An automation brand that supplies builders of packaging and labelling machines needs a servo motor with its drive built in, made under contract. Its customers want an axis without a cabinet drive or a long motor cable. The unit bolts into the corner of a machine frame, where two adjoining sides have no room to spare. It must move quickly, know its angle at power-up and hold its load when the power fails.

Fitters must be able to change the mains lead, the fuse or the control electronics with the motor in place. They also set an address, read status lights and swap a memory card there.

The maker has a usual electromechanical shop with machining, sheet work, printing, winding, board assembly, balancing and test. Its suppliers offer forging, moulding, extrusion, casting, sintering, stamping, springs, rubber and coatings.

| Target or limit | Value |
|---|---|
| Yearly volume | 6,000 |
| Torque | 2.2 N m at standstill, 6.6 N m peak |
| Shaft power | 700 W at 4,000 rpm, steady, in air at 40 °C |
| Supply | 230 V, single-phase |
| Holding torque, power off | 3 N m |
| Load at middle of shaft end | 490 N radial, with 98 N pushing inward, 15,000 h at 3,000 rpm |
| Machine face | 70 mm square, spigot 60 j6 x 2.5, M5 x 25 screws from behind on circles of 75 to 82 mm |
| Shaft end | 11 k6 x 23, smooth, M4 centre thread |
| Length behind face, to end of cable entry | 400 mm |
| Width; height | 115 mm; 160 mm |
| Beyond the flange on two adjoining sides | 1 mm |
| Mass | 6 kg |
| Protection | IP65, shaft exit IP54 |
| Fieldbus in and out | M12 plugs, D-coded |
| Four inputs, two outputs, two stop channels | M8 plugs, four-pole |

## Design

**What the loads ask**

At 4,000 rpm (419 rad/s), 700 W is 1.7 N m. Standstill and peak torque therefore size the motor, and speed sizes its voltage. The radial load acts 11.5 mm in front of the flange face. The two tight sides mean that all electronics must grow upward, to one side or to the rear.

**Where the electronics go**

| Choice | Alternative | Why it loses |
|---|---|---|
| Power stage behind the motor, growing right and up, control unit on top | Power stage on the motor, under the control unit | Control unit and sockets take 61.5 mm. 160 − 70 − 61.5 leaves 28.5 mm, or 22.5 mm inside 3 mm walls; the link capacitors are 25 mm across |
| As above | All in line within 70 mm | Stacked, the boards need 15 mm for the power module, 16.5 for plugs, 40 for capacitors and 3.2 for the boards: 74.7 mm, over 64 inside. End to end, 166 + 102 + 118 + 58 mm for the mains entry = 444 mm, over 400 |
| Direct drive | Smaller motor with a 3:1 gear | It turns at 12,000 rpm; with five pole pairs that is 1,000 Hz instead of 333 Hz, and gear play is added |
| Twelve separate teeth | One-piece stator | Wire must pass 2.2 mm slot mouths, and the needle needs slot room that 36 turns out of a possible 40 do not leave |

**Torque inside a 70 mm square**

The stator is 62 mm outside, 40 mm in the bore and 64 mm long. The rotor is 39 mm over its sleeve, which leaves a 0.5 mm gap. Its surface shear is 2.2 / (2π × 0.0195² × 0.064) = 14 kPa at standstill and 43 kPa at peak, which surface magnets can give.

Twelve teeth and ten poles cog every 6°. The rotor is two stacks turned by 3°, so their cogging largely cancels.

I estimate 0.72 N m/A, to be tested. That means 3.1 A at standstill and 9.2 A at peak. The peak crest is 9.2 × 1.41 = 13 A, against a 15 A power module. That rating is for a cool case; the chips' heat at peak on an 80 °C seat must be worked out. Back-voltage at 4,000 rpm is 0.72 / 1.73 × 419 = 174 V between phases; the rectified mains can give about 230 V.

The stator is shrunk into its aluminium housing with 0.06 mm of interference. Aluminium outgrows steel by 62 × 11e-6 = 0.0007 mm/K, so a rise of about 88 K uses the fit up. It is therefore bonded as well.

**Shaft, bearings and the path to the machine**

The bearing centres are 141.5 mm apart and the load is 23 mm ahead of the front one. The front bearing carries 490 × (1 + 23 / 141.5) = 570 N. A 6203, rated about 9.5 kN, lasts (9,500 / 570)³ = 4,600 million turns, or about 25,000 h at 3,000 rpm. The 98 N thrust is 0.17 of the radial load, below the 0.2 or so where it would count. It is fixed by a retainer. The rear 6001 floats under a wave spring and lets the shaft grow.

The weakest shaft section is the 11 mm step at the flange face. Bending is 490 × 11.5 / 131 = 43 MPa and peak torsion is 25 MPa, 61 MPa combined. Even tripled for the sharp corner there, that is 183 MPa, under C45's fatigue limit of about 250 MPa.

Four M3 x 145 tie bolts clamp flange, housing and rear shield, so the thin housing needs no threads. At 2 kN each they hold 4 × 2,000 × 0.15 × 0.031 = 37 N m by friction, against 6.6 N m. The housing's corners are cut back near the flange so that an M5 x 25 can be started square on the 75 mm circle.

**Holding with the power off, and getting past the brake**

A bought spring-applied brake, 3 N m, sits in the rear shield. Its hub is keyed to a 14 mm seat: 3 N m / 7 mm = 430 N on a 3 x 12 mm key. An optical encoder on the rear shaft end reads the absolute angle within a turn.

The shield goes on blind, so loose phase wires would be trapped. Three stiff pins stand on the stator's connection ring instead. They pass notches in the brake and find funnel grommets in the shield. Crimp sockets and short leads continue to the power board. No phase lead flexes in service.

**Mains in, heat out**

The rear bay holds terminal, fuse and filter. A supply board rectifies to 325 V and makes 24 V. Four 270 µF capacitors smooth the link. The power module is screwed to a seat on the left wall, and the rectifier gives its heat to the side cover through a soft pad. The braking resistor has an arm of the housing beside the motor, away from the boards.

Either stop channel cuts the torque: one feeds the gate drivers' converter, the other the isolator of their signals.

**Sealing many joints**

The motor's round joints have 1.5 mm O-rings in about 1.15 mm of room, a squeeze of 23 %. Flat joints have 1.5 mm foam squeezed to 1 mm. Rings or rims stop the squeeze, so screw torque does not set it. The shaft has no lip seal; the front bearing's own seal has to give IP54.

**What each piece is made from**

| Pieces | Material | Process | What it asks |
|---|---|---|---|
| Flange, stator housing, shield, power housing, covers, control base and lid | Aluminium A380 | Die casting, local machining, paint | Draft, even walls, 0.3 to 0.5 mm left on most machined faces |
| Shaft | Steel C45 | Turned, ground | Lead-ins at the fits |
| Stator and rotor sheets, 1,664 a motor | Electrical steel M400-50A | Stamping | One outline each; ten million sheets a year repay the tools |
| Tooth insulators | PPS-GF40 | Injection moulding | Draft on the cheeks |
| Hood, signal module, service cover, side strip | PC-ABS V0 | Injection moulding | Walls near 2 to 2.5 mm |
| Latch | PA6-GF30 | Injection moulding | A slide for its foot holes |
| Bearing retainer; earth plate | Steel S355; aluminium 5052 | Laser cutting | Flat shapes |
| Rotor sleeve; balance rings | Stainless 304; brass | Cut tube; turned | Plain rings |
| Gaskets; heat pads | EPDM foam; silicone | Die cutting | Flat outlines |
| Boards, connection ring | FR4 | Etched, assembled | Fixing holes clear of tracks |

Bearings, brake, encoder, magnets, power module, capacitors, connectors, seals and screws are bought.

**Building it, and opening it again**

1. The teeth are stacked, wound and welded into a ring, and the ring is shrunk into the hot housing.
2. The rotor gets its flange and front bearing. It then stands on the press by the shaft's 17 mm shoulder, and the housed stator is lowered over it.
3. The shield follows with its brake released. The rear bearing is pressed by its inner ring, so the force goes down the shaft and not through the front balls.
4. Tie bolts, encoder and power housing follow, then boards and covers.
5. The control unit goes on next, then the signal module. The unit's dowels stand 9 mm proud and its plug engages over 5 mm, so the dowels guide first.

In service, four screws free the mains hood over terminal and fuse. Three free the control unit, and two the cover over switches and card. Three light guides bring the status lights through that cover. The choke stands 0.55 mm from the fuse holder, too near for fingers to grip a bare fuse. The fuse therefore has a cover that stands 5.6 mm out of the bay and draws it out. A small screwdriver turns the two address switches, 19 mm below the lid's top.

**Check against the brief**

| Target | Verdict |
|---|---|
| 6,000 a year | Not shown yet: every repeated shape has a tool or a cutting program, but the shop's hours for winding, assembly and test must be worked out |
| 2.2 and 6.6 N m | To be tested; 3.1 and 9.2 A by estimate |
| 700 W steady at 40 °C | Not met by estimate, as the 24 V converter gets too hot; still to be tested: see below |
| 230 V supply | To be tested: by estimate 174 V needed at speed before winding drop, 230 V available |
| 3 N m holding | Not met for a moving load, which this brake is not fit to catch; met at rest by the brake's rating; release when hot to be tested |
| Shaft load, 15,000 h | Met for fatigue: about 25,000 h at the front bearing; grease life when hot to be tested |
| Machine face, shaft end | Met as given: 70 mm square, spigot 60 x 2.5, slots for 75 to 82 mm; end 11 x 23 with M4 |
| Length 400 mm | Met: 356 mm to the gland's end |
| Width 115, height 160 mm | Met: 101.5 and 143.5 mm |
| Two flush sides | Not shown yet: drawn flush, but the long tie bolts can lean in their holes, and with the play of the other screws this can turn the drive more than 1 mm out at its corners, before paint and casting tolerance; a jig must square it to the flange at assembly |
| 6 kg | Met by estimate: 5.1 kg, to be weighed |
| IP65, IP54 | To be tested |
| M12 and M8 plugs | Met: two M12 sockets, and four M8 with two signals each for the eight |
| Service in place | Met, as above |

Weak spots:

- **24 V converter.** At steady full power in 40 °C air I estimate 90 to 95 °C inside, and the converter's limit is 85 °C. A heat run must settle this before that rating is released, and show the power module's seat below 80 °C, where the controller starts to cut the current. The converter must give way to one that supplies all that the motor and its brake draw in air above 95 °C, which may cost more money and room on the supply board.
- **Link capacitors.** They are rated 4 × 1.5 = 6 A of ripple, and I expect about 6 A. There is no reserve. Capacitors with a higher ripple rating must replace them, and their life at 90 to 95 °C be worked out, before release.
- **Brake.** Its air gap is only 0.1 mm, so wear soon stops it releasing. It is for holding, not for stopping. Yet it alone catches a moving load when the power fails or a stop channel cuts the torque, so it must give way to a 3 N m brake rated for emergency stops from 4,000 rpm with the load. Still to be checked are the load's inertia, which the brief leaves open, and whether such a brake fits the shield and lets the phase pins by.
- **Winding temperature.** It is calculated from current, speed and the heat sensor at the power module, not measured. The heat run must compare it with a probe in the winding, also at standstill; if it reads low, the winding needs its own sensor.

The model that follows still has the old brake and link capacitors, and the converter is not drawn in it. The motor must not be released with that brake, with those capacitors or with a converter limited to 85 °C.

design.py (build123d, millimetres) builds the pieces and their assembly, and ends with product, the parts list, where each made piece names the folder of its shop programs. Its other words: bodies: what moves as one, the first standing still; joins: how the copies of a body hold; joints: a tree, each at 0 in the pose drawn; cables: drawn only; order: each copy with the way it comes from, and how far; show: about six seconds of the product at work; stands: false if it is held, hung or bolted down; mounted: what a wall, door or bench holds; in_place: wound, tied or threaded where it sits; carries: the load of its use; yearly: how many are made in a year; spec: the ratings, loads, sizes and flows of such a product; drives: what moves each axis; tools: tool points with their payload. Part 1 of 4:

FILE: design.py
"""Servo motor with built-in mains drive, holding brake and fieldbus control unit.

Pieces of the motor stand on its axis: z runs rearward from the flange face and y points up.
The drive's castings share one datum, the foot of the flange face: y rearward, z up.
"""
import functools
import math

from build123d import *


# Fastenings
PITCH = {2.5: 0.45, 3: 0.5, 4: 0.7}
CLEARANCE = {2.5: 2.9, 3: 3.4, 4: 4.5}
POINT_ANGLE = 140
STOCK = 0.5  # left on cast faces that are machined
GASKET_T, GASKET_GAP, GASKET_BAND = 1.5, 1, 3  # closed-cell EPDM, squeezed by a third
STOP_D = {3: 5, 4: 6.4}  # rings that carry a screw's clamp through a gasket
SPOT_STOCK = 0.3  # taken off the covers' stop rings, which stay bare and earth the covers
LEAD_IN = 0.5
RING_CORD, RING_GROOVE_W, RING_GROOVE_DEPTH = 1.5, 2, 1.15

# Front flange: IEC 60072 face, spigot 60 j6, four slots for bolt circles 75 to 82
FRAME = 70
AXIS_Z = FRAME / 2
FLANGE_T, FLANGE_CORNER, FLANGE_STOCK = 9, 5, 0.3
SPIGOT_D, SPIGOT_H = 60, 2.5
SLOT_W, SLOT_CIRCLES = 5.5, (75, 82)
RECESS_D, RECESS_Z, STEP_D, STEP_Z = 54, 3.1, 36.5, 3.4
OPENING_D, OPENING_Z, LIP_D = 30.5, 4.2, 27.5
FRONT_BEARING, FRONT_BEARING_Z = (17, 24.4, 40, 12), 5.5  # 6203: bore, inner ring, outside, width
BEARING_END, NIP = FRONT_BEARING_Z + FRONT_BEARING[3], 0.15  # the outer ring stands proud, so that the retainer clamps it
PLUG_D, PLUG_END, PLUG_GROOVE_Z = 58, BEARING_END - NIP, 12
RETAINER_R, RETAINER_ANGLES, RETAINER_SEAT_Z, RETAINER_SINK_D = 23, (90, 210, 330), 4.8, 5
RETAINER_BORE, RETAINER_D, RETAINER_LOBE, RETAINER_T = 33, 40, 6.5, 3
POCKET_R, POCKET_W, POCKET_STARTS, POCKET_SWEEP = 24.2, 4.4, (15, 69), 36  # degrees from each retainer screw
EARTH_Z, EARTH_THREAD = 6, 6.5
EARTH_PLATE, EARTH_PLATE_Z = (14.5, 31, 0.5), 1.5

# Stator housing and rear shield
FLAT_HALF, SHELL_R = 20.5, 34.5
NECK_HALF, NECK_R, NECK_END = 17.5, 32.3, 28  # the corners open out toward the flange for a 10 mm washer on circle 75
WAIST_R, WAIST_END = 32.8, 48  # and stay clear of the head of an M5 x 25 that is started square
FLANK, SIDE_DRAFT = 1.5, 1.2
HOUSING_END = 107
PILOT_END, NECK_BORE = 18, 59.4
TIE_BOLTS = [(x, y) for x in (-15, 15) for y in (-31, 31)]  # M3, from the shield through the housing into the flange
TIE_LENGTH, TIE_SEAT_Z, TIE_SINK_D, TIE_HOLE_D, TIE_THREAD = 145, 148.8, 5.8, 3.6, 6
CORNER_START, CORNER_END, SHIELD_END = 134, 156, 162
SHIELD_SPIGOT, SHIELD_ROOM_D, SHIELD_WALL = 5, 57, 4
REAR_SPIGOT_D, REAR_SPIGOT_BORE, FRONT_GROOVE, REAR_GROOVE = 58, 53.4, 1.3, 1.5
REAR_BEARING, REAR_BEARING_Z = (12, 17.1, 28, 8), 149  # 6001, floating in an H7 seat
REAR_HUB_D, REAR_LIP_D = 35, 20
WAVE_SPRING = (22, 27.5, 2)  # drawn as a plain ring of its fitted height
DRIVE_SCREWS = [(x, y) for x in (-26.4, 26.4) for y in (-20.5, 20.5)]
SCREW_SEAL = (5, 1)  # bore and cord of the O-ring round each of them
CORE_PIN = 16
DRIVE_THREAD, EAR_THREAD, BRAKE_THREAD = 8.6, 6.4, 10
WIRE_HOLE_D, BRAKE_WIRE_ANGLE, FUNNEL = 3.5, 45, (6, 4)

# Stator and rotor: twelve teeth, ten poles
TEETH, POLES = 12, 10
SHEET_T, IRON_START, IRON_LENGTH = 0.5, 31.5, 64
IRON_END, SHEETS = IRON_START + IRON_LENGTH, round(IRON_LENGTH / SHEET_T)
STATOR_D, STATOR_BORE = 62, 40
SHRINK_FIT, SPIGOT_PLAY = 0.06, 0.04  # on the diameter; the housing takes the stator at 150 C
TOOTH_W, TOOTH_ROOT, TOOTH_NECK, SHOE_HALF, SHOE_BACK = 5.4, 27.3, 21.5, 4.1, 20.7
TONGUE_R, TONGUE_AT, NOTCH_R = 0.7, 29.6, 0.8
FIRST_TOOTH = 180 / TEETH
TOOTH_ANGLES = [FIRST_TOOTH + k * 360 / TEETH for k in range(TEETH)]
LINER, INSULATOR_FLOOR, INSULATOR_H, CHEEK_T, END_TURNS = 0.25, 1.5, 6, 1, 4
TAIL_R, TAIL_ANGLE, TAIL_D = 24.3, 6, 0.8
STAR_RING, STAR_RING_Z = (41, 56), IRON_END + INSULATOR_H
COLLAR_T, COLLAR_H = 0.25, 6
PHASE_ANGLES = (123.5, 183.5, 243.5)
PIN_D, PIN_SLEEVE_D, PIN_SLEEVE_END, PIN_END = 1, 2, 165, 172  # stiff pins take the phases from the ring through the shield
PIN_SOCKET = (3, 12)
CORE_BORE, CORE_FLAT, CORE_NIB, SKEW = 19, 16.2, 0.8, 3
MAGNET_W, MAGNET_R, STACKS = 9.4, 19.2, 2
STACK_LENGTH = IRON_LENGTH / STACKS
SLEEVE_D, SLEEVE_WALL = 39, 0.3
BALANCE_D, BALANCE_T = 37, 4
PRESS = 0.02

# Shaft: end 11 k6 x 23 with a DIN 332-D M4 centre hole
END_D, END_LENGTH, CENTRE_D, END_THREAD = 11, 23, 6.5, 10
COLLAR_D, SPACER_D, HUB_SEAT_D, TAIL_SHAFT_D = 21.5, 16, 14, 13.5
FRONT_CLIP = (16.2, 20.8, 1)  # DIN 471: groove, outside, thickness
HUB_CLIP = (13.5, 16.5, 1.2)  # a snap ring SW 14 has no lugs, so that the brake's disc passes it
CLIP_PLAY = 0.1
CONE_D, CONE_START, CONE_LENGTH, CONE_TAPER = 9, 163, 10, 0.1
SHAFT_END, CONE_THREAD = CONE_START + CONE_LENGTH, 9

# Holding brake and encoder
BRAKE_D, BRAKE_BORE, BRAKE_START, BRAKE_END = 50, 23, 110, 141
BRAKE_PLATE_T, BRAKE_DISC, BRAKE_PLAY, ARMATURE_T = 3, (37, 4), 0.05, 3
BRAKE_SCREW_R, BRAKE_SCREW_ANGLES, BRAKE_SPACER_D = 21.5, (90, 210, 330), 5
BRAKE_COIL, BRAKE_SPRING = (31, 37, 16), (4.5, 14)  # the springs are drawn as tubes of their fitted length
DISC_Z = BRAKE_START + BRAKE_PLATE_T + BRAKE_PLAY
ARMATURE_Z = DISC_Z + BRAKE_DISC[1] + BRAKE_PLAY
MAGNET_Z = ARMATURE_Z + ARMATURE_T
SPRING_OFFSET, CABLE_NOTCH = 15, (23, 3.2)  # degrees from each screw; the notches' root radius and width
HUB_AF, HUB_Z, HUB_LENGTH, HUB_NOSE = 19, 109, 16, (17, 2.5)  # the hub is in the disc before the rear bearing starts on its seat
KEY_W, KEY_LENGTH, KEY_DEPTHS = 3, 12, (1.8, 1.4)  # DIN 6885 A: depth in the shaft and in the hub
KEY_FLOOR, KEY_Z = HUB_SEAT_D / 2 - KEY_DEPTHS[0], HUB_Z + HUB_LENGTH / 2
ENCODER_D, ENCODER_LENGTH, ENCODER_HUB_D, ENCODER_SEAT_Z = 36, 21, 14, 177
EAR_R, EAR_ANGLES, EAR_T, EAR_W = 22.5, (90, 270), 0.3, 6.5
SPRING_RING, ENCODER_FLOAT = (26, 35), 0.8  # the case floats this far either way along the shaft
ENCODER_BASE = 2 * ENCODER_FLOAT + EAR_T

# Power stage housing, side cover, rear cover and mains module
LEFT, SIDE_RIM, DECK, REAR = -AXIS_Z, 57, 82, 298
FRONT_WALL, ARM_FRONT, ARM_LEFT, ARM_TOP, ARM_BLEND = 160.5, 90, 44, 54.5, 12
WALL, ROOM_FRONT, ROOM_LEFT, ARM_FLOOR = 3, 166, -31.5, 46.5
OUTER_DRAFT, INNER_DRAFT = 0.6, 1.1
FACED_TO = 40  # the motor's seat is faced up to here
LOBE_R, RIB_R, DECK_RIB_Z = 4.7, 4.2, 74.8
SIDE_SCREWS_HIGH = [(193, DECK - LOBE_R), (REAR - LOBE_R, DECK - LOBE_R)]
SIDE_SCREWS_LOW = [(131, ARM_TOP - LOBE_R), (131, LOBE_R), (193, LOBE_R), (243, LOBE_R), (REAR - LOBE_R, LOBE_R)]
SIDE_SCREW_NOSE = (ARM_FRONT + 5.5, 27)
SIDE_SCREWS = [*SIDE_SCREWS_HIGH, *SIDE_SCREWS_LOW, SIDE_SCREW_NOSE]
COVER_RIM, COVER_PLATE, COVER_SEAT, COVER_OUT, COVER_WALL = SIDE_RIM + GASKET_GAP, 61, 63, 66.5, 2.5
COVER_BEVEL = (13, 1.5)
COVER_THREAD, REAR_THREAD, UNIT_THREAD, POST_THREAD, SEAT_THREAD = 8.8, 5.8, 8.1, 7.2, 5.3
DECK_WINDOW = (-12.4, 219, 12, 40)  # middle x and y, width, length
DECK_POCKETS = [(-25.5, 34, 193), (-26.5, -21.7, 293), (-14, 6.5, 293), (13.5, 18.2, 293), (36.5, 41, 293)]  # from and to in x, and y
DOWELS = [(LEFT + LOBE_R, SIDE_SCREWS_HIGH[0][0]), (22.5, REAR - 5.2)]  # they lead the control unit onto its plug
DOWEL_D, DOWEL_SUNK, DOWEL_PROUD, DOWEL_NOSE, DOWEL_PLAY = 4, 7, 9, (2, 2.5), 0.1
DOWEL_DRILL, DOWEL_MOUTH, DOWEL_KNURL = 3.8, 6, 4.08
HEAD_SEAT = 8  # square flats on the drafted front wall, under the housing screws
REAR_WINDOW = (9, 40, 78, 59)  # middle x and z, width, height
REAR_SCREWS = [(x, z) for x in (-30, 10, 44) for z in (5.7, DECK - LOBE_R)]
REAR_COVER_FOOT, BODY_LENGTH, REAR_SEAT = 1, 306, 303
BAY_AT, BAY_WINDOW, BAY_SIZE, BAY_FACE, BAY_DEPTH = REAR_WINDOW[:2], (66, 38), (78, 57), 310, 20
BAY_EARS, GLAND_AT = [(x, z) for x in (-24, 24) for z in (-25, 25)], (-6, 37)
EARTH_STUD, STUD_D, STUD_LENGTH, BAY_THREAD = (-18, 46), 10, 5.8, 6
LUG_T, LOCK_WASHER, SMALL_WASHER = 0.8, (4.3, 8, 0.8), (3.2, 6, 0.6)  # serrated washers are drawn plain
RESISTOR_AT, RESISTOR, RESISTOR_EARS, RESISTOR_SEAT = (133, 27), (44, 28, 7), 52, 52
RESISTOR_LEADS_Z, BUSH_LENGTH = 17.5, 4

# Boards of the power stage
BOARD_T = 1.6
BOARD_MIDDLE = (239, 40)
POWER_BOARD, POWER_BOARD_X = (102, 56), -16.5
SUPPLY_BOARD, SUPPLY_SHIFT, SPACER_LENGTH = (118, 56), 8, 65
BOARD_POSTS = [(u, v) for u in (-47, 47) for v in (-16, 23.5)]
SUPPLY_BOARD_X = POWER_BOARD_X + 2 * BOARD_T + SPACER_LENGTH
MODULE_AT, MODULE, MODULE_SCREWS, MODULE_SEAT = (0, -2), (44.4, 22, 5.4), 41, -26
MODULE_ROW, MODULE_HOLE, MODULE_PINS = 12.6, 1.5, (-20.7, -16, -11.3, -6.6, -0.1, 6.4, 11.1, 15.8, 20.5)
SENSOR_AT, SENSOR_LOBE = (32, MODULE_AT[1]), 8  # the heat sensor is screwed to a lobe of the module's seat
PAD_T, PAD_GAP = 0.5, 0.4
DRIVER_HOLE_D = 6.5
POWER_SOCKETS = {"motor": (-38.5, -4.5, 0), "link": (-32, -22.5, 180), "resistor": (-3, -22.5, 0),
                 "encoder": (7.5, 24.5, 0), "heat": (21.5, 24.5, 0), "brake": (29.5, 24.5, 0), "logic": (37, 24.5, 0)}
SUPPLY_SOCKETS = {"mains": (-53.5, 10, 90), "link": (18, 22.8, 0), "logic": (50, 24, 0)}
CAPACITOR, CAPACITORS_AT = (25, 40), [(u, v) for u in (-9, -35) for v in (-13.5, 13.5)]
BRIDGE, BRIDGE_AT, GAP_PAD_T, DIODE = (22, 18.5), (24, -3), 5, (6.9, 5.9, 2.3)
DIODES_AT = [(BRIDGE_AT[0] + u, BRIDGE_AT[1] + v) for u in (-5.2, 5.2) for v in (-5, 5)]
HEADER_PITCH, DECK_PINS, SIGNAL_PINS, HEADER_V = 2.54, 13, 10, 25.5
PLUG_PITCH, PLUG_HOLE, SNAP_PITCH, SNAP_HOLE = 7.92, 1.7, 10, 2
FILTER_BOARD, FILTER_AT, FILTER_TAB = (58, 56), (18, 40), 7  # in the rear window; middle x and z
FILTER_SCREWS = [(u, v) for u in (-25, 25) for v in (-24, 24)]
TERMINAL, TERMINAL_U, PIGTAIL_U, MAINS_ROWS = (12, 15.5, 14), 22, -14.5, (0.5, -7)  # the rows of live and neutral
CHOKE, CHOKE_U, CHOKE_PITCH, CHOKE_HOLE = (8, 23, 13, 2), -4, 10.7, 1.2  # bore, outside and width of the wound ring, and the height of its foot
FUSE_AT, FUSE_HOLDER, FUSE_PITCH = (0, 13.6), (25, 9.6, 8, 16), 20  # length, width and height of the holder, and the top of the fuse's cover

# Control unit
UNIT_FRONT, UNIT_RIGHT, BASE_RIGHT, SEAM = 100, 63, 58, 92.3
LID_RIM, LID_NOSE, LID_TOP, DOME_END, LID_DRAFT = SEAM + GASKET_GAP, 109.2, 115, 186, 5
ROOF_FLAT, SHOULDER_DROP = (-23, 51), 1.8
SHELL_T, UNIT_CORNER = 2.2, 2.5
LATCH_X, LATCH_W, LATCH_T, LATCH_TOP, LATCH_CROWN = 11.5, 40, 3.5, 100.8, (20, 1.6)
LATCH_WINDOW, LATCH_LEG, LATCH_ARCH, LATCH_FOOT = (18, 91.2, 98.7), 5, 86.4, (9, 2)
LUG_W, LUG_TIP = 15.5, 96.9
LID_SEAT, LID_THREAD, UNIT_RIB_R = 85.7, 7.5, 5
LATCH_SCREWS = [(LATCH_X + side * (LATCH_W - LATCH_FOOT[0]) / 2, UNIT_FRONT + LOBE_R) for side in (-1, 1)]
LID_SCREWS = [(x, y) for x in (LEFT + LOBE_R, BASE_RIGHT - LOBE_R) for y in (150, 225)]
UNIT_SCREWS = [(40, SIDE_SCREWS_HIGH[0][0]), (-18, REAR - 5.2), (33, REAR - 5.2)]
SLEEVE_BOSS_D, SLEEVE_RING = 9.8, (6.5, 1.3)  # round the front screw, and the O-ring between its two halves
CONTROL_BOARD, CONTROL_BOARD_AT = (72, 126), (11.5, 223, 89)
CONTROL_POSTS = [(u, v) for u in (-32, 32) for v in (-59, 28, 59)]
STRIP_SCREWS, STRIP_Z, STRIP_THREAD, BOARD_THREAD, TOP_THREAD = (175, 265), 87.4, 6.3, 4.5, 7.3
SERVICE_COVER, SERVICE_AT, SERVICE_WINDOW, SERVICE_SCREWS = (40, 80, 3.6), (32, 240), (24, 52), 66
SERVICE_RIB, SERVICE_KEY = 7, 8  # one large corner of window and rib lets the cover on one way only
CARD_HOLDER, CARD_SLOT, CARD_AT = (14, 3.2, 20), (11.2, 1.1, 11), (31, 253.5)  # a released microSD card stands 2.5 above the lid
LIGHTS, GUIDE_D, GUIDE_LENGTH = [(36, y) for y in (235.5, 240, 244.5)], 3, 26
ADDRESS_SWITCH, SWITCHES_AT = (10, 5), [(x, 225) for x in (26.4, 37.6)]  # width and height; under the service window
STATUS_PAD, LID_BLEND = (53, 194, 13, 10, 116.8), 0.6

# Signal module: M8 and M12 sockets to IEC 61076-2
SIGNAL_AT, SIGNAL, SIGNAL_SEAM, SIGNAL_TOP = (-11.5, 242), (45, 84), 126.2, 134
PLASTIC_T = 2
CLIP_NOTCH, HOOK = (11, 3, 5.6), (9, 2.6, 4)
M8_SOCKETS = [(x, y) for y in (-33, -14) for x in (-12.5, 12.5)]
M12_SOCKETS = [(x, 22) for x in (-11.5, 11.5)]
# By coupling thread: diameters of collar, shell and insert, height, and contacts 1 to 4 as seen from above
ROUND_SOCKET = {8: (11.2, 9.4, 5.3, 8.3, [(1.7, -0.5), (1.075, 1.45), (-1.7, -0.5), (-1.075, 1.45)]),  # IEC 61076-2-104, M8 x 1
                12: (16.4, 14, 8.1, 9.5, [(-1.77, 1.77), (1.77, 1.77), (1.77, -1.77), (-1.77, -1.77)])}  # IEC 61076-2-101, M12 x 1
SOCKET_FLOOR = 1
SIGNAL_SCREWS, SIGNAL_HEADER_Y, SIGNAL_WINDOW = [(0, -24), (0, 34)], 7, (11, 32)
PILOT_LENGTH, PILOT_NOSE, PILOT_PLAY, PILOT_WALL = 8.5, 2, 0.2, 2  # a collar enters the lid's window before the pins meet
SOCKET_FLAT = 0.6  # keeps a socket from turning in the cap
SEAL_CORD, SEAL_ROOM, SEAL_DEPTH = 1, 2.5, 0.75  # O-rings under the sockets' collars
SIGNAL_BOARD, SIGNAL_BOARD_Z, SIGNAL_SEAT = (38, 79), 123.4, 129


def polar(radius, angle):
    return radius * math.cos(math.radians(angle)), radius * math.sin(math.radians(angle))


def ring_of(radius, angles):
    return [polar(radius, angle) for angle in angles]


def corners(x, y):
    return [(a * x, b * y) for a in (-1, 1) for b in (-1, 1)]


def grown(size, by):
    return size[0] + 2 * by, size[1] + 2 * by


def slope(angle):
    return math.tan(math.radians(angle))


def facing(normal, points):
    """Places for holes and screws whose mouths or heads look along the normal."""
    return [Location(Plane(origin=point, z_dir=normal)) for point in points]


def half_section(*points):
    """Half of a turned shape, from corners (radius, z)."""
    with BuildSketch(Plane.XZ) as section:
        Polygon(*points, align=None)
    return section.sketch


def rounded(width, height, radius, at=(0, 0), plane=Plane.XY):
    with BuildSketch(plane) as outline:
        with Locations(at):
            RectangleRounded(width, height, radius)
    return outline.sketch


def keyed(width, height, radius, key, at=(0, 0), plane=Plane.XY):
    """A rounded rectangle whose rear left corner has the larger radius key."""
    with BuildSketch(plane) as outline:
        with Locations(at):
            Rectangle(width, height)
        *others, corner = outline.vertices().sort_by(lambda v: v.Y - v.X)
        fillet(others, radius)
        fillet(outline.vertices().sort_by_distance(corner.center())[0], key)
    return outline.sketch


def discs(diameter, points, plane=Plane.XY):
    with BuildSketch(plane) as outline:
        with Locations(*points):
            Circle(diameter / 2)
    return outline.sketch


def drafted(outline, depth, angle):
    """Each face of the outline extruded with draft: a positive angle narrows it away from its plane."""
    bodies = []
    for base in outline.faces():
        pull = base.normal_at() * math.copysign(1, depth)
        with BuildPart() as body:
            extrude(base, depth)
            draft([f for f in body.faces() if abs(f.normal_at().dot(pull)) < 0.5], Plane(origin=base.center(), z_dir=pull), angle)
        bodies.append(body.solid())
    return bodies


def rear_plane(y):
    """Drawn in x and z, at y; its normal looks toward the flange."""
    return Plane.XZ.offset(-y)


def pilot_depth(size, depth):
    return round(depth + 3 * PITCH[size], 1)


@functools.cache
def tapped_hole(size, depth):
    """A blind thread below z = 0, with its drilled run-out and point."""
    core, floor = (size - PITCH[size]) / 2, pilot_depth(size, depth)
    with BuildPart() as hole:
        revolve(half_section((0, 0), (size / 2, 0), (size / 2, -depth), (core, -depth), (core, -floor), (0, -floor - core / slope(POINT_ANGLE / 2))), Axis.Z)
    return hole.part


def ring_groove(diameter, z):
    """The section of an O-ring's groove in a spigot."""
    root = diameter / 2 - RING_GROOVE_DEPTH
    return half_section((root, z), (diameter / 2 + 1, z), (diameter / 2 + 1, z + RING_GROOVE_W), (root, z + RING_GROOVE_W))


def retainer_outline(grow=0.0):
    with BuildSketch() as outline:
        Circle(RETAINER_D / 2 + grow)
        for angle in RETAINER_ANGLES:
            with Locations(polar(RETAINER_R - 3, angle)):
                SlotCenterToCenter(6, RETAINER_LOBE + 2 * grow, rotation=angle)
        fillet([v for v in outline.vertices() if abs(math.hypot(v.X, v.Y) - RETAINER_D / 2 - grow) < 0.01 and abs(v.Y) > 0.01], 1.5)
    return outline.sketch


@functools.cache
def flange_casting():
    front, rim, face = -SPIGOT_H, SPIGOT_D / 2 + STOCK, Plane.XY.offset(-FLANGE_STOCK)
    with BuildPart() as flange:
        add(drafted(rounded(FRAME, FRAME, FLANGE_CORNER, plane=face), FLANGE_T + 2 * FLANGE_STOCK, 1.5))
        revolve(half_section((0, front), (rim - 0.2, front), (rim, -FLANGE_STOCK), (0, -FLANGE_STOCK)), Axis.Z)
        revolve(half_section((0, FLANGE_T), (PLUG_D / 2 + 0.6, FLANGE_T), (PLUG_D / 2 + 0.3, PLUG_END + STOCK), (0, PLUG_END + STOCK)), Axis.Z)
        # Dished recess with its step, and the cored bearing bore
        revolve(half_section((0, front), (SPIGOT_D / 2 - 0.5, front), (RECESS_D / 2 + 0.1, front + 1.3), (RECESS_D / 2 - 0.1, 0.5), (STEP_D / 2 + 0.15, RECESS_Z), (STEP_D / 2, STEP_Z),
                             (OPENING_D / 2, OPENING_Z), (LIP_D / 2 - STOCK, OPENING_Z + 0.5), (LIP_D / 2 - STOCK, FRONT_BEARING_Z + STOCK), (FRONT_BEARING[2] / 2 - 0.9, FRONT_BEARING_Z + STOCK),
                             (FRONT_BEARING[2] / 2 - 0.3, PLUG_END + STOCK), (0, PLUG_END + STOCK)), Axis.Z, mode=Mode.SUBTRACT)
        with BuildSketch(face) as slots:
            with PolarLocations(sum(SLOT_CIRCLES) / 4, 4, 45):
                SlotCenterToCenter((SLOT_CIRCLES[1] - SLOT_CIRCLES[0]) / 2, SLOT_W)
        add(drafted(slots.sketch, FLANGE_T + 2 * FLANGE_STOCK, -1.5), mode=Mode.SUBTRACT)
        add(drafted(discs(RETAINER_SINK_D - 0.4, ring_of(RETAINER_R, RETAINER_ANGLES)), RETAINER_SEAT_Z - STOCK, 3), mode=Mode.SUBTRACT)
        # Pockets core out the plug between six spokes
        with BuildSketch(Plane.XY.offset(PLUG_END + STOCK)) as pockets:
            for start in [angle + first for angle in RETAINER_ANGLES for first in POCKET_STARTS]:
                with BuildLine(mode=Mode.PRIVATE) as middle:
                    CenterArc((0, 0), POCKET_R, start, POCKET_SWEEP)
                SlotArc(middle.edge(), POCKET_W)
        add(drafted(pockets.sketch, -12.5, 3), mode=Mode.SUBTRACT)
    return flange.part


def make_front_flange():
    spigot, plug, seat, far = SPIGOT_D / 2, PLUG_D / 2 - 0.015, FRONT_BEARING[2] / 2, FRAME
    with BuildPart() as flange:
        add(flange_casting())
        revolve(half_section((spigot - 0.4, -SPIGOT_H), (spigot, -SPIGOT_H + 0.4), (spigot, 0), (far, 0), (far, -SPIGOT_H)), Axis.Z, mode=Mode.SUBTRACT)
        revolve(half_section((far, FLANGE_T), (plug, FLANGE_T), (plug, PLUG_END - LEAD_IN), (plug - LEAD_IN, PLUG_END), (seat + LEAD_IN, PLUG_END), (seat, PLUG_END - LEAD_IN),
                             (seat, FRONT_BEARING_Z), (LIP_D / 2, FRONT_BEARING_Z), (LIP_D / 2, 0), (0, 0), (0, PLUG_END + 1), (far, PLUG_END + 1)), Axis.Z, mode=Mode.SUBTRACT)
        revolve(ring_groove(PLUG_D, PLUG_GROOVE_Z), Axis.Z, mode=Mode.SUBTRACT)
        extrude(discs(CLEARANCE[2.5], ring_of(RETAINER_R, RETAINER_ANGLES)), PLUG_END, mode=Mode.SUBTRACT)
        extrude(discs(RETAINER_SINK_D, ring_of(RETAINER_R, RETAINER_ANGLES)), RETAINER_SEAT_Z, mode=Mode.SUBTRACT)
        with Locations(*facing((0, 0, 1), [(*p, FLANGE_T) for p in TIE_BOLTS])):
            add(tapped_hole(3, TIE_THREAD), mode=Mode.SUBTRACT)
        with Locations(*facing((0, 1, 0), [(0, FRAME / 2, EARTH_Z)])):
            add(tapped_hole(4, EARTH_THREAD), mode=Mode.SUBTRACT)
    return flange.part


def make_earth_plate():
    (width, length, thickness), hole = EARTH_PLATE, EARTH_Z - EARTH_PLATE_Z
    with BuildPart() as plate:
        with BuildSketch() as outline:
            with BuildLine():
                Polyline((width / 2, hole), (width / 2, length), (-width / 2, length), (-width / 2, hole))
                ThreePointArc((-width / 2, hole), (0, 0), (width / 2, hole))
            make_face()
            fillet(outline.vertices(), 2.5)
            with Locations((0, hole)):
                Circle(CLEARANCE[4] / 2, mode=Mode.SUBTRACT)
        extrude(amount=thickness)
    return plate.part


def make_bearing_retainer():
    with BuildPart() as retainer:
        extrude(retainer_outline(), RETAINER_T)
        Hole(RETAINER_BORE / 2)
        with Locations(*ring_of(RETAINER_R, RETAINER_ANGLES)):
            Hole(2.5 / 2)
    return retainer.part


def motor_outline(half, shell, z):
    """Four flats on a round shell; the side flats are drafted from the die's parting at y = 0."""
    foot = (half + FLANK, math.sqrt(shell**2 - (half + FLANK) ** 2))
    with BuildSketch(Plane.XY.offset(z)) as outline:
        with BuildLine() as quarter:
            Polyline((0, FRAME / 2), (half, FRAME / 2), foot)
            RadiusArc(foot, foot[::-1], shell)
            Polyline(foot[::-1], (FRAME / 2 - half * slope(SIDE_DRAFT), half), (FRAME / 2, 0))
            mirror(about=Plane.XZ)
            mirror(about=Plane.YZ)
        make_face()
        fillet([v for v in outline.vertices() if abs(v.X) > 1 and abs(v.Y) > 1], 0.9)
    return outline.sketch


@functools.cache
def housing_casting():
    bore, neck, pilot = STATOR_D / 2, NECK_BORE / 2, PLUG_D / 2
    with BuildPart() as housing:
        loft([motor_outline(NECK_HALF, NECK_R, FLANGE_T - STOCK), motor_outline(FLAT_HALF, WAIST_R, NECK_END), motor_outline(FLAT_HALF, SHELL_R, WAIST_END)], ruled=True)
        extrude(motor_outline(FLAT_HALF, SHELL_R, WAIST_END), HOUSING_END + STOCK - WAIST_END)
        revolve(half_section((0, FLANGE_T - STOCK), (pilot - 0.2, FLANGE_T - STOCK), (pilot - 0.55, PILOT_END), (neck - 0.2, PILOT_END + 1.5), (neck + 0.3, IRON_START),
                             (bore - 0.25, HOUSING_END + STOCK), (0, HOUSING_END + STOCK)), Axis.Z, mode=Mode.SUBTRACT)
    return housing.part


def stator_seat():
    """Corners (radius, z) of the bore from the rear: a lead-in, the mouth for the shield's spigot, and the shrink fit."""
    mouth, seat = (STATOR_D + SPIGOT_PLAY) / 2, (STATOR_D - SHRINK_FIT) / 2
    return [(mouth + LEAD_IN, HOUSING_END), (mouth, HOUSING_END - 1), (mouth, IRON_END + 3), (seat, IRON_END + 1), (seat, IRON_START)]


def make_stator_housing():
    pilot, far = PLUG_D / 2, FRAME
    with BuildPart() as housing:
        add(housing_casting())
        revolve(half_section((far, 0), (far, FLANGE_T), (pilot + 0.8, FLANGE_T), (pilot, FLANGE_T + 1), (pilot, PILOT_END + 1.5), (0, PILOT_END + 1.5), (0, 0)), Axis.Z, mode=Mode.SUBTRACT)
        revolve(half_section((far, HOUSING_END + 1), (far, HOUSING_END), *stator_seat(), (0, IRON_START), (0, HOUSING_END + 1)), Axis.Z, mode=Mode.SUBTRACT)
        extrude(discs(TIE_HOLE_D, TIE_BOLTS), HOUSING_END, mode=Mode.SUBTRACT)
    return housing.part


PHASE_PINS = ring_of(TAIL_R, PHASE_ANGLES)
WIRE_HOLES = [*PHASE_PINS, polar(TAIL_R, BRAKE_WIRE_ANGLE)]


@functools.cache
def shield_casting():
    """The rear bearing shield, which is also the brake's housing."""
    start, end, floor = HOUSING_END - SHIELD_SPIGOT - STOCK, SHIELD_END + STOCK, SHIELD_END - SHIELD_WALL
    room, seat, half = SHIELD_ROOM_D / 2, REAR_BEARING[2] / 2, FRAME / 2
    lean = half * slope(SIDE_DRAFT)
    with BuildPart() as shield:
        # The corners fill up behind slanted walls
        with BuildSketch(Plane.XY.offset(CORNER_START)) as square:
            Polygon((half, 0), (half - lean, half), (lean - half, half), (-half, 0), (lean - half, -half), (half - lean, -half), align=None)
            fillet([v for v in square.vertices() if abs(v.Y) > 1], 2)
        extrude(square.sketch, end - CORNER_START)
        for side in (-1, 1):
            for way in (-1, 1):
                with BuildSketch(Plane.XZ.offset(way * half)) as rim:
                    Polygon((0, CORNER_START - 1), (0, CORNER_START + 0.5), (side * FLAT_HALF, CORNER_START + 0.5), (side * half, CORNER_END + 0.5), (side * half, CORNER_START - 1), align=None)
                with BuildSketch(Plane.XZ.offset(way * 15)) as root:
                    Polygon((0, CORNER_START - 1), (0, CORNER_START - 0.5), (side * FLAT_HALF, CORNER_START - 0.5), (side * half, CORNER_END - 0.5), (side * half, CORNER_START - 1), align=None)
                loft([rim.sketch, root.sketch], ruled=True, mode=Mode.SUBTRACT)
        extrude(motor_outline(FLAT_HALF, SHELL_R, HOUSING_END - STOCK), end - HOUSING_END + STOCK)
        revolve(half_section((0, start), (STATOR_D / 2 + 0.3, start), (STATOR_D / 2 + 0.6, HOUSING_END), (0, HOUSING_END)), Axis.Z)
        revolve(half_section((REAR_SPIGOT_BORE / 2 - 0.3, end), (REAR_SPIGOT_D / 2 + 0.6, end), (REAR_SPIGOT_D / 2 + 0.3, end + SHIELD_SPIGOT), (REAR_SPIGOT_BORE / 2, end + SHIELD_SPIGOT)), Axis.Z)
        # Brake room, bearing hub and the ribs that carry the brake
        revolve(half_section((0, start), (room, start), (room - 1, floor - 1), (room - 1.8, floor), (REAR_HUB_D / 2 + 1.7, floor), (REAR_HUB_D / 2 + 0.8, floor - 1), (REAR_HUB_D / 2, BRAKE_END + 3),
                             (seat - 0.3, BRAKE_END + 3), (seat - 1, floor + STOCK), (REAR_LIP_D / 2 - 0.3, floor + STOCK), (REAR_LIP_D / 2 - STOCK, end), (0, end)), Axis.Z, mode=Mode.SUBTRACT)
        with BuildSketch(Plane.XY.offset(floor)) as ribs:
            for angle in BRAKE_SCREW_ANGLES:
                with Locations(polar(23, angle)):
                    RectangleRounded(14, 8, 2.5, rotation=angle)
        add(drafted(ribs.sketch, BRAKE_END - 1.5 - floor, 2.5))
        with BuildSketch(Plane.XY.offset(floor)) as boss:
            with Locations((0, -23)):
                RectangleRounded(7.5, 14, 2.5)
        add(drafted(boss.sketch, -5, 4))
        # The corners and the flats' edges are cored out from both faces
        front, rear = Plane.XY.offset(HOUSING_END - STOCK), Plane.XY.offset(end)
        add(drafted(discs(TIE_SINK_D - 0.4, TIE_BOLTS, rear), TIE_SEAT_Z + STOCK - end, 2.5), mode=Mode.SUBTRACT)
        add(drafted(discs(CLEARANCE[3] - 0.2, TIE_BOLTS, Plane.XY.offset(TIE_SEAT_Z + STOCK)), -CORE_PIN, 2), mode=Mode.SUBTRACT)
        add(drafted(discs(4.2, TIE_BOLTS + corners(31, 15.5), front), CORE_PIN + 4, 2), mode=Mode.SUBTRACT)
        add(drafted(discs(6, corners(30.4, 13.8), rear), -32, 1.7), mode=Mode.SUBTRACT)
        add(drafted(discs(5.6, corners(22.2, 27.8), rear), -19, 2.3), mode=Mode.SUBTRACT)
        add(drafted(discs(3, DRIVE_SCREWS, rear), -DRIVE_THREAD - 2, 2.5), mode=Mode.SUBTRACT)
        for place in corners(26, 29.3):
            add(drafted(rounded(12, 7, 2.5, place, rear), -8, 3.5), mode=Mode.SUBTRACT)
        for side in (-1, 1):
            add(drafted(rounded(12, 2.8, 1.3, (0, side * 31.7), rear), -7, 3.6), mode=Mode.SUBTRACT)
    return shield.part


def make_rear_shield():
    start, end, far = HOUSING_END - SHIELD_SPIGOT, SHIELD_END + SHIELD_SPIGOT, FRAME
    front, rear, seat, brake = STATOR_D / 2, REAR_SPIGOT_D / 2 - 0.015, REAR_BEARING[2] / 2, BRAKE_D / 2 + 0.03
    floor = REAR_BEARING_Z + REAR_BEARING[3] + WAVE_SPRING[2]
    with BuildPart() as shield:
        add(shield_casting())
        revolve(half_section((far, HOUSING_END), (front, HOUSING_END), (front, start + LEAD_IN), (front - LEAD_IN, start), (brake, start), (brake, BRAKE_END), (seat + 1, BRAKE_END), (seat + 1, BRAKE_END + 2.5),
                             (seat, BRAKE_END + 3.5), (seat, floor), (REAR_LIP_D / 2, floor), (REAR_LIP_D / 2, end), (0, end), (0, start - 1), (far, start - 1)), Axis.Z, mode=Mode.SUBTRACT)
        revolve(half_section((far, SHIELD_END), (rear, SHIELD_END), (rear, end - LEAD_IN), (rear - LEAD_IN, end), (0, end), (0, end + 1), (far, end + 1)), Axis.Z, mode=Mode.SUBTRACT)
        revolve(ring_groove(STATOR_D, start + FRONT_GROOVE), Axis.Z, mode=Mode.SUBTRACT)
        revolve(ring_groove(REAR_SPIGOT_D, SHIELD_END + REAR_GROOVE), Axis.Z, mode=Mode.SUBTRACT)
        extrude(discs(CLEARANCE[3], TIE_BOLTS, Plane.XY.offset(HOUSING_END)), SHIELD_END - HOUSING_END, mode=Mode.SUBTRACT)
        extrude(discs(TIE_SINK_D, TIE_BOLTS, Plane.XY.offset(TIE_SEAT_Z)), SHIELD_END - TIE_SEAT_Z, mode=Mode.SUBTRACT)
        extrude(discs(WIRE_HOLE_D, WIRE_HOLES, Plane.XY.offset(SHIELD_END + STOCK)), -SHIELD_WALL - 1, mode=Mode.SUBTRACT)
        extrude(discs(SCREW_SEAL[0] + 2 * SCREW_SEAL[1], DRIVE_SCREWS, Plane.XY.offset(SHIELD_END)), -SEAL_DEPTH, mode=Mode.SUBTRACT)
        with Locations(*facing((0, 0, 1), [(*p, SHIELD_END) for p in DRIVE_SCREWS])):
            add(tapped_hole(4, DRIVE_THREAD), mode=Mode.SUBTRACT)
        with Locations(*facing((0, 0, 1), [(*p, SHIELD_END + STOCK) for p in ring_of(EAR_R, EAR_ANGLES)])):
            add(tapped_hole(3, EAR_THREAD), mode=Mode.SUBTRACT)
        with Locations(*facing((0, 0, -1), [(*p, BRAKE_END) for p in ring_of(BRAKE_SCREW_R, BRAKE_SCREW_ANGLES)])):
            add(tapped_hole(3, BRAKE_THREAD), mode=Mode.SUBTRACT)
    return shield.part


def segment_outline():
    """One tooth with its share of the yoke; its tongue lies in its neighbour's groove."""
    edge = slope(FIRST_TOOTH)
    half = [(STATOR_BORE / 2 - 1, SHOE_HALF), (SHOE_BACK, SHOE_HALF), (TOOTH_NECK, TOOTH_W / 2), (TOOTH_ROOT, TOOTH_W / 2), (TOOTH_ROOT, TOOTH_ROOT * edge), (STATOR_D, STATOR_D * edge)]
    with BuildSketch() as outline:
        Polygon(*[(x, -y) for x, y in half], *half[::-1], align=None)
        Circle(STATOR_D / 2, mode=Mode.INTERSECT)
        Circle(STATOR_BORE / 2, mode=Mode.SUBTRACT)
        with Locations(polar(TONGUE_AT, FIRST_TOOTH)):
            Circle(TONGUE_R)
        with Locations(polar(TONGUE_AT, -FIRST_TOOTH)):
            Circle(TONGUE_R + 0.02, mode=Mode.SUBTRACT)
        with Locations((STATOR_D / 2, 0)):
            Circle(NOTCH_R, mode=Mode.SUBTRACT)
    return outline.sketch


def make_stator_lamination():
    # Stacked with bonding varnish in place of interlocks
    with BuildPart() as lamination:
        extrude(segment_outline(), SHEET_T)
    return lamination.part


def make_tooth_insulator():
    """An end cap for one tooth: a saddle for the wire between two cheeks."""
    inner, outer, saddle = TOOTH_NECK - CHEEK_T / 2, TOOTH_ROOT + CHEEK_T / 2, TOOTH_W + 2 * LINER
    with BuildPart() as insulator:
        extrude(rounded(outer - inner, saddle, 0.2, ((inner + outer) / 2, 0)), INSULATOR_FLOOR)
        add(drafted(rounded(CHEEK_T + 0.1, 2 * SHOE_HALF + 1.6, 0.4, (inner, 0)), INSULATOR_H, 0.6))
        add(drafted(rounded(CHEEK_T + 0.1, 12.5, 0.4, (outer, 0)), INSULATOR_H, 0.6))
    return insulator.part


def make_coil():
    """36 turns of 0.6 mm wire, 0.65 over its enamel, on a slot liner; each side has room for 40. Two tails go to the connection ring."""
    inner, outer, length = TOOTH_NECK + LINER, TOOTH_ROOT - LINER, IRON_LENGTH + 2 * INSULATOR_FLOOR
    with BuildPart() as coil:
        loft([rounded(2 * (x * slope(FIRST_TOOTH) - LINER), length + 2 * END_TURNS, 3.5, (0, IRON_LENGTH / 2), Plane.YZ.offset(x)) for x in (inner, outer)], ruled=True)
        with Locations(((inner + outer) / 2, 0, IRON_LENGTH / 2)):
            Box(10, TOOTH_W + 2 * LINER, length, mode=Mode.SUBTRACT)
        extrude(discs(TAIL_D, ring_of(TAIL_R, (-TAIL_ANGLE, TAIL_ANGLE)), Plane.XY.offset(IRON_LENGTH + END_TURNS)), INSULATOR_H - END_TURNS + BOARD_T + 0.5)
    return coil.part


def make_connection_ring():
    with BuildPart() as ring:
        with BuildSketch():
            Circle(STAR_RING[1] / 2)
            Circle(STAR_RING[0] / 2, mode=Mode.SUBTRACT)
            with Locations(*ring_of(TAIL_R, [angle + side * TAIL_ANGLE for angle in TOOTH_ANGLES for side in (-1, 1)])):
                Circle(TAIL_D / 2 + 0.05, mode=Mode.SUBTRACT)
            with Locations(*PHASE_PINS):
                Circle(PIN_D / 2 + 0.05, mode=Mode.SUBTRACT)
        extrude(amount=BOARD_T)
    return ring.part


def make_phase_pin():
    """A pointed pin in an insulating sleeve, which stands on the connection ring."""
    r, sleeve, top = PIN_D / 2, PIN_SLEEVE_D / 2, STAR_RING_Z + BOARD_T
    with BuildPart() as pin:
        revolve(half_section((0, STAR_RING_Z - 0.5), (r, STAR_RING_Z - 0.5), (r, top), (sleeve, top), (sleeve, PIN_SLEEVE_END - 1), (r, PIN_SLEEVE_END), (r, PIN_END - 0.6), (r - 0.3, PIN_END), (0, PIN_END)), Axis.Z)
    return pin.part


def make_phase_socket():
    (outside, length), bore = PIN_SOCKET, (PIN_D - PRESS) / 2
    depth = PIN_END - PIN_SLEEVE_END + 0.5
    with BuildPart() as socket:
        revolve(half_section((bore + LEAD_IN, 0), (outside / 2, 0), (outside / 2, length), (0, length), (0, depth), (bore, depth), (bore, LEAD_IN)), Axis.Z)
    return socket.part


def core_outline():
    """Ten flats for the magnets, with a nib between each two."""
    with BuildSketch() as outline:
        RegularPolygon(CORE_FLAT, POLES, major_radius=False, rotation=180 / POLES)
        with PolarLocations(CORE_FLAT + 0.7, POLES, 180 / POLES):
            Rectangle(1.6, CORE_NIB)
    return outline.sketch


def make_rotor_lamination():
    with BuildPart() as lamination:
        extrude(core_outline(), SHEET_T)
        Hole(CORE_BORE / 2)
    return lamination.part


def make_magnet():
    with BuildPart() as magnet:
        with BuildSketch():
            with Locations((CORE_FLAT, 0)):
                Rectangle(10, MAGNET_W, align=(Align.MIN, Align.CENTER))
            Circle(MAGNET_R - 0.02, mode=Mode.INTERSECT)
        extrude(amount=STACK_LENGTH)
    return magnet.part


def make_tube(bore, outside, length):
    with BuildPart() as tube:
        with BuildSketch():
            Circle(outside / 2)
            Circle(bore / 2, mode=Mode.SUBTRACT)
        extrude(amount=length)
    return tube.part


def make_rotor_sleeve():
    with BuildPart() as sleeve:
        with BuildSketch():
            Circle(SLEEVE_D / 2)
            Circle(SLEEVE_D / 2 - SLEEVE_WALL, mode=Mode.SUBTRACT)
        extrude(amount=IRON_LENGTH)
    return sleeve.part


def make_balance_ring():
    with BuildPart() as ring:
        with BuildSketch():
            Circle(BALANCE_D / 2)
            Circle(CORE_BORE / 2, mode=Mode.SUBTRACT)
        extrude(amount=BALANCE_T)
        chamfer(ring.edges().filter_by(GeomType.CIRCLE), LEAD_IN)
    return ring.part


# The shaft's steps from front to rear: diameter, start, end
SHAFT_STEPS = [
    (END_D, -END_LENGTH, 0),
    (FRONT_BEARING[0] + PRESS / 2, 0, BEARING_END),
    (COLLAR_D, BEARING_END, IRON_START - BALANCE_T),
    (CORE_BORE + 2 * PRESS, IRON_START - BALANCE_T, IRON_END + BALANCE_T + 1),
    (SPACER_D, IRON_END + BALANCE_T + 1, HUB_Z),
    (HUB_SEAT_D + PRESS, HUB_Z, HUB_Z + HUB_LENGTH + 3),
    (TAIL_SHAFT_D, HUB_Z + HUB_LENGTH + 3, REAR_BEARING_Z),
    (REAR_BEARING[0] + PRESS / 2, REAR_BEARING_Z, REAR_BEARING_Z + REAR_BEARING[3] + 1),
    (CONE_D, REAR_BEARING_Z + REAR_BEARING[3] + 1, CONE_START),
]
CLIP_GROOVES = [(FRONT_CLIP[0], FRONT_BEARING_Z - FRONT_CLIP[2] - CLIP_PLAY, FRONT_BEARING_Z), (HUB_CLIP[0], HUB_Z + HUB_LENGTH, HUB_Z + HUB_LENGTH + HUB_CLIP[2] + CLIP_PLAY)]  # diameter, start, end

SHAFT_BREAK = 0.3


def shaft_outline():
    """Corners (radius, z) of the shaft's outside; each step has a lead-in toward the end that its part goes over."""
    points = []
    for diameter, start, end in SHAFT_STEPS:
        r = diameter / 2
        points += [(r - SHAFT_BREAK, start), (r, start + SHAFT_BREAK)] if start <= BEARING_END else [(r, start)]
        points += [(r, end - SHAFT_BREAK), (r - SHAFT_BREAK, end)] if BEARING_END < end < CONE_START and diameter != HUB_SEAT_D + PRESS else [(r, end)]
    return [*points, ((CONE_D - CONE_TAPER * CONE_LENGTH) / 2, SHAFT_END)]


def key_outline(x):
    with BuildSketch(Plane.YZ.offset(x)) as outline:
        with Locations((0, KEY_Z)):
            SlotOverall(KEY_LENGTH, KEY_W, rotation=90)
    return outline.sketch


def make_key():
    with BuildPart() as key:
        extrude(key_outline(KEY_FLOOR), KEY_W)
    return key.part


def make_shaft():
    with BuildPart() as shaft:
        revolve(half_section((0, -END_LENGTH), *shaft_outline(), (0, SHAFT_END)), Axis.Z)
        for diameter, start, end in CLIP_GROOVES:
            revolve(half_section((diameter / 2, start), (COLLAR_D, start), (COLLAR_D, end), (diameter / 2, end)), Axis.Z, mode=Mode.SUBTRACT)
        extrude(key_outline(KEY_FLOOR), KEY_W, mode=Mode.SUBTRACT)
        for z, way, size, depth, mouth in ((-END_LENGTH, -1, 4, END_THREAD, CENTRE_D), (SHAFT_END, 1, 3, CONE_THREAD, 5)):
            with Locations(*facing((0, 0, way), [(0, 0, z)])):
                add(tapped_hole(size, depth), mode=Mode.SUBTRACT)
            revolve(half_section((0, z), (mouth / 2, z), (0, z - way * mouth / 2 / slope(30))), Axis.Z, mode=Mode.SUBTRACT)
    return shaft.part


def make_circlip(groove, outside, thickness):
    with BuildPart() as clip:
        with BuildSketch():
            with Locations((0, -0.5)):
                Circle(outside / 2 - 0.5)
            with Locations((-2.4, groove / 2 + 1.2), (2.4, groove / 2 + 1.2)):
                Circle(1.7)
                Circle(0.7, mode=Mode.SUBTRACT)
            Circle(groove / 2, mode=Mode.SUBTRACT)
            Rectangle(1.6, outside, align=(Align.CENTER, Align.MIN), mode=Mode.SUBTRACT)
        extrude(amount=thickness)
    return clip.part


def make_snap_ring(groove, outside, thickness):
    with BuildPart() as ring:
        add(make_tube(groove, outside, thickness))
        Box(2, outside, thickness, align=(Align.CENTER, Align.MIN, Align.MIN), mode=Mode.SUBTRACT)
    return ring.part


def ball_track(bore, outside, width, play=0.0):
    # The balls and their cage are drawn as one ring
    with BuildPart() as track:
        with Locations((0, 0, width / 2)):
            Torus((bore + outside) / 4, 0.15 * (outside - bore) + play)
    return track.part


def make_inner_ring(bore, shoulder, outside, width):
    with BuildPart() as ring:
        add(make_tube(bore, shoulder, width))
        add(ball_track(bore, outside, width, PRESS), mode=Mode.SUBTRACT)
    return ring.part


def make_outer_ring(bore, shoulder, outside, width):
    """The outer ring with the balls and the two seals, which lie 0.3 below its faces."""
    seal, race, r = shoulder / 2 + 0.15, outside / 2 - (outside - bore) * 0.16, outside / 2
    with BuildPart() as ring:
        revolve(half_section((seal, 0.3), (race, 0.3), (race, 0), (r, 0), (r, width), (race, width), (race, width - 0.3), (seal, width - 0.3)), Axis.Z)
        add(ball_track(bore, outside, width))
    return ring.part


def make_brake_plate(thickness, hole):
    with BuildPart() as plate:
        add(make_tube(BRAKE_BORE, BRAKE_D, thickness))
        with Locations(*ring_of(BRAKE_SCREW_R, BRAKE_SCREW_ANGLES)):
            Hole(hole / 2)
        # Cable notches in the rim let the phase pins by
        with BuildSketch():
            for angle in PHASE_ANGLES:
                with Locations(polar(CABLE_NOTCH[0] + 3, angle)):
                    SlotOverall(6, CABLE_NOTCH[1], rotation=angle)
        extrude(amount=thickness, mode=Mode.SUBTRACT)
    return plate.part


BRAKE_SPRINGS = ring_of(BRAKE_SCREW_R + 0.25, [angle + side * SPRING_OFFSET for angle in BRAKE_SCREW_ANGLES for side in (-1, 1)])


def make_brake_magnet():
    bore, outside, depth = BRAKE_COIL
    with BuildPart() as magnet:
        add(make_brake_plate(BRAKE_END - MAGNET_Z, CLEARANCE[3]))
        add(make_tube(bore, outside, depth), mode=Mode.SUBTRACT)
        extrude(discs(BRAKE_SPRING[0] + 0.4, BRAKE_SPRINGS), BRAKE_SPRING[1], mode=Mode.SUBTRACT)
    return magnet.part


def make_brake_disc():
    with BuildPart() as disc:
        with BuildSketch():
            Circle(BRAKE_DISC[0] / 2)
            RegularPolygon(HUB_AF / 2 + 0.04, 6, major_radius=False, mode=Mode.SUBTRACT)
        extrude(amount=BRAKE_DISC[1])
        chamfer(disc.faces().sort_by(Axis.Z)[0].inner_wires()[0].edges(), LEAD_IN)
    return disc.part


def make_brake_hub():
    with BuildPart() as hub:
        with BuildSketch():
            RegularPolygon(HUB_AF / 2, 6, major_radius=False)
            Circle(HUB_SEAT_D / 2, mode=Mode.SUBTRACT)
        extrude(amount=HUB_LENGTH)
        chamfer(hub.edges().filter_by(GeomType.CIRCLE), SHAFT_BREAK)
        # The nose centres the released disc and turns it into line
        tip, length = HUB_NOSE[0] / 2, HUB_NOSE[1]
        revolve(half_section((tip, HUB_LENGTH), (tip + length, HUB_LENGTH), (tip + length, HUB_LENGTH - length)), Axis.Z, mode=Mode.SUBTRACT)
        Box(HUB_SEAT_D / 2 + KEY_DEPTHS[1], KEY_W + 0.02, HUB_LENGTH, align=(Align.MIN, Align.CENTER, Align.MIN), mode=Mode.SUBTRACT)
    return hub.part


def make_grommet():
    """Lines a hole in the shield's wall, with a funnel toward the stator; z = 0 is the wall's rear face."""
    neck, bore, wall = WIRE_HOLE_D / 2, PIN_SLEEVE_D / 2, SHIELD_WALL + STOCK
    mouth, front = FUNNEL[0] / 2, -wall - FUNNEL[1]
    with BuildPart() as grommet:
        revolve(half_section((bore, 1.2), (neck - 0.2, 1.2), (2, 0), (neck, 0), (neck, -wall), (2.3, -wall), (mouth, front), (mouth - 0.4, front), (bore, -wall)), Axis.Z)
    return grommet.part


def make_encoder_body():
    """The case on its spring plate: a thin ring that two pads hold to the case and two cranked ears to the shield; z = 0 is under the ears."""
    (inner, outer), crank = SPRING_RING, ENCODER_D / 2 + 0.5
    with BuildPart() as body:
        with Locations((0, 0, ENCODER_BASE)):
            Cylinder(ENCODER_D / 2, ENCODER_LENGTH, align=(Align.CENTER, Align.CENTER, Align.MIN))
        chamfer(body.edges().sort_by(Axis.Z)[-1], 1)
        extrude(discs(4, ring_of((inner + outer) / 4, [angle + 90 for angle in EAR_ANGLES]), Plane.XY.offset(ENCODER_BASE)), -ENCODER_FLOAT)
        with BuildSketch(Plane.XY.offset(ENCODER_FLOAT)):
            Circle(outer / 2)
            Rectangle(2 * crank, EAR_W, rotation=EAR_ANGLES[0])
            Circle(inner / 2, mode=Mode.SUBTRACT)
        extrude(amount=EAR_T)
        with PolarLocations(crank - EAR_T / 2, 2, EAR_ANGLES[0]):
            Box(EAR_T, EAR_W, ENCODER_FLOAT, align=(Align.CENTER, Align.CENTER, Align.MIN))
        with BuildSketch():
            SlotCenterToCenter(2 * EAR_R, EAR_W, rotation=EAR_ANGLES[0])
            Rectangle(2 * (crank - EAR_T), 2 * EAR_W, rotation=EAR_ANGLES[0], mode=Mode.SUBTRACT)
            with Locations(*ring_of(EAR_R, EAR_ANGLES)):
                Circle(CLEARANCE[3] / 2, mode=Mode.SUBTRACT)
        extrude(amount=EAR_T)
        extrude(discs(ENCODER_HUB_D + 0.1, [(0, 0)]), ENCODER_BASE + ENCODER_LENGTH - 3, mode=Mode.SUBTRACT)
        Hole(3.5)
    return body.part


def make_encoder_hub():
    seat, tip, r = ENCODER_SEAT_Z - CONE_START, (CONE_D - CONE_TAPER * (CONE_LENGTH + 1)) / 2, ENCODER_HUB_D / 2
    with BuildPart() as hub:
        revolve(half_section((CONE_D / 2, 0), (r, 0), (r, seat + 4), (3.2, seat + 4), (3.2, seat), (CLEARANCE[3] / 2, seat), (CLEARANCE[3] / 2, CONE_LENGTH + 1), (tip, CONE_LENGTH + 1)), Axis.Z)
    return hub.part


def side_outline(top=DECK, rear=REAR, arm=True):
    """The power stage seen from the right, in y and z; the arm beside the motor is the braking resistor's bay."""
    with BuildSketch() as outline:
        if arm:
            Polygon((ARM_FRONT, 0), (rear, 0), (rear, top), (FRONT_WALL, top), (FRONT_WALL, ARM_TOP), (ARM_FRONT, ARM_TOP), align=None)
            fillet([v for v in outline.vertices() if v.X < rear - 1 and (v.X, v.Y) != (FRONT_WALL, ARM_TOP)], 1.5)
            fillet([v for v in outline.vertices() if (v.X, v.Y) == (FRONT_WALL, ARM_TOP)], ARM_BLEND)
        else:
            Polygon((FRONT_WALL, 0), (rear, 0), (rear, top), (FRONT_WALL, top), align=None)
            fillet([v for v in outline.vertices() if v.X < rear - 1], 1.5)
    return outline.sketch


def soften(sketch, radius):
    """The sketch with all its outer corners rounded."""
    with BuildSketch() as outline:
        add(sketch)
        offset(amount=-radius)
        offset(amount=radius)
    return outline.sketch


def side_opening(arm=True, deck_rib=DECK_RIB_Z):
    """The room at the side cover's rim, less the ribs that its screws go into."""
    top, rear, bay = DECK - WALL, REAR - WALL, ARM_TOP - WALL
    with BuildSketch() as opening:
        if arm:
            Polygon((ARM_FRONT + WALL, WALL), (rear, WALL), (rear, top), (ROOM_FRONT, top), (ROOM_FRONT, bay), (ARM_FRONT + WALL, bay), align=None)
        else:
            Polygon((ROOM_FRONT, WALL), (rear, WALL), (rear, top), (ROOM_FRONT, top), align=None)
        for y, z in SIDE_SCREWS_HIGH + SIDE_SCREWS_LOW:
            tip = deck_rib if z > ARM_TOP else z
            with Locations((y, tip + (5 if z > 2 * LOBE_R else -5))):
                SlotCenterToCenter(10, 2 * RIB_R, rotation=90, mode=Mode.SUBTRACT)
            if y > rear - LOBE_R:
                with Locations((y + 5, tip)):
                    SlotCenterToCenter(10, 2 * RIB_R, mode=Mode.SUBTRACT)
        with Locations((SIDE_SCREW_NOSE[0] - 5, SIDE_SCREW_NOSE[1])):
            SlotCenterToCenter(10, 2 * RIB_R, mode=Mode.SUBTRACT)
    return soften(opening.sketch, 2.2)


def on_power_board(u, v):
    """y and z of a point of the power board."""
    return BOARD_MIDDLE[0] + u, BOARD_MIDDLE[1] + v


POSTS_YZ = [on_power_board(*p) for p in BOARD_POSTS]
MODULE_YZ = [on_power_board(MODULE_AT[0] + side * MODULE_SCREWS / 2, MODULE_AT[1]) for side in (-1, 1)]
RESISTOR_YZ = [(RESISTOR_AT[0] + side * RESISTOR_EARS / 2, RESISTOR_AT[1]) for side in (-1, 1)]
DRIVE_XZ = [(x, AXIS_Z + y) for x, y in DRIVE_SCREWS]
BRIDGE_YZ = on_power_board(-BRIDGE_AT[0] - SUPPLY_SHIFT, BRIDGE_AT[1])
SENSOR_YZ = on_power_board(*SENSOR_AT)
FILTER_XZ = [(FILTER_AT[0] - u, FILTER_AT[1] + v) for u, v in FILTER_SCREWS]
CAST_RIM = SIDE_RIM + STOCK


def head_seat(x):
    """y of the flat under a housing screw's head: the drafted wall's, at the flat's edge toward the floor."""
    return ROOM_FRONT + (CAST_RIM - x + HEAD_SEAT / 2) * slope(INNER_DRAFT)


def heat_seat(x):
    """The seat that takes the power module's heat, with the lobe for the sensor."""
    with BuildSketch(Plane.YZ.offset(x)) as seat:
        with Locations(on_power_board(*MODULE_AT)):
            RectangleRounded(MODULE[0] + 7.2, MODULE[1] + 2, 3)
        with Locations((SENSOR_YZ[0] - 7, SENSOR_YZ[1])):
            SlotCenterToCenter(14, SENSOR_LOBE)
    return seat.sketch


def drive_bore_core():
    """What the front slide forms: the seat of the motor's rear spigot."""
    with BuildPart() as core:
        add(drafted(discs(REAR_SPIGOT_D - 0.5, [(0, AXIS_Z)], rear_plane(FRONT_WALL)), -8, 3))
    return core.part
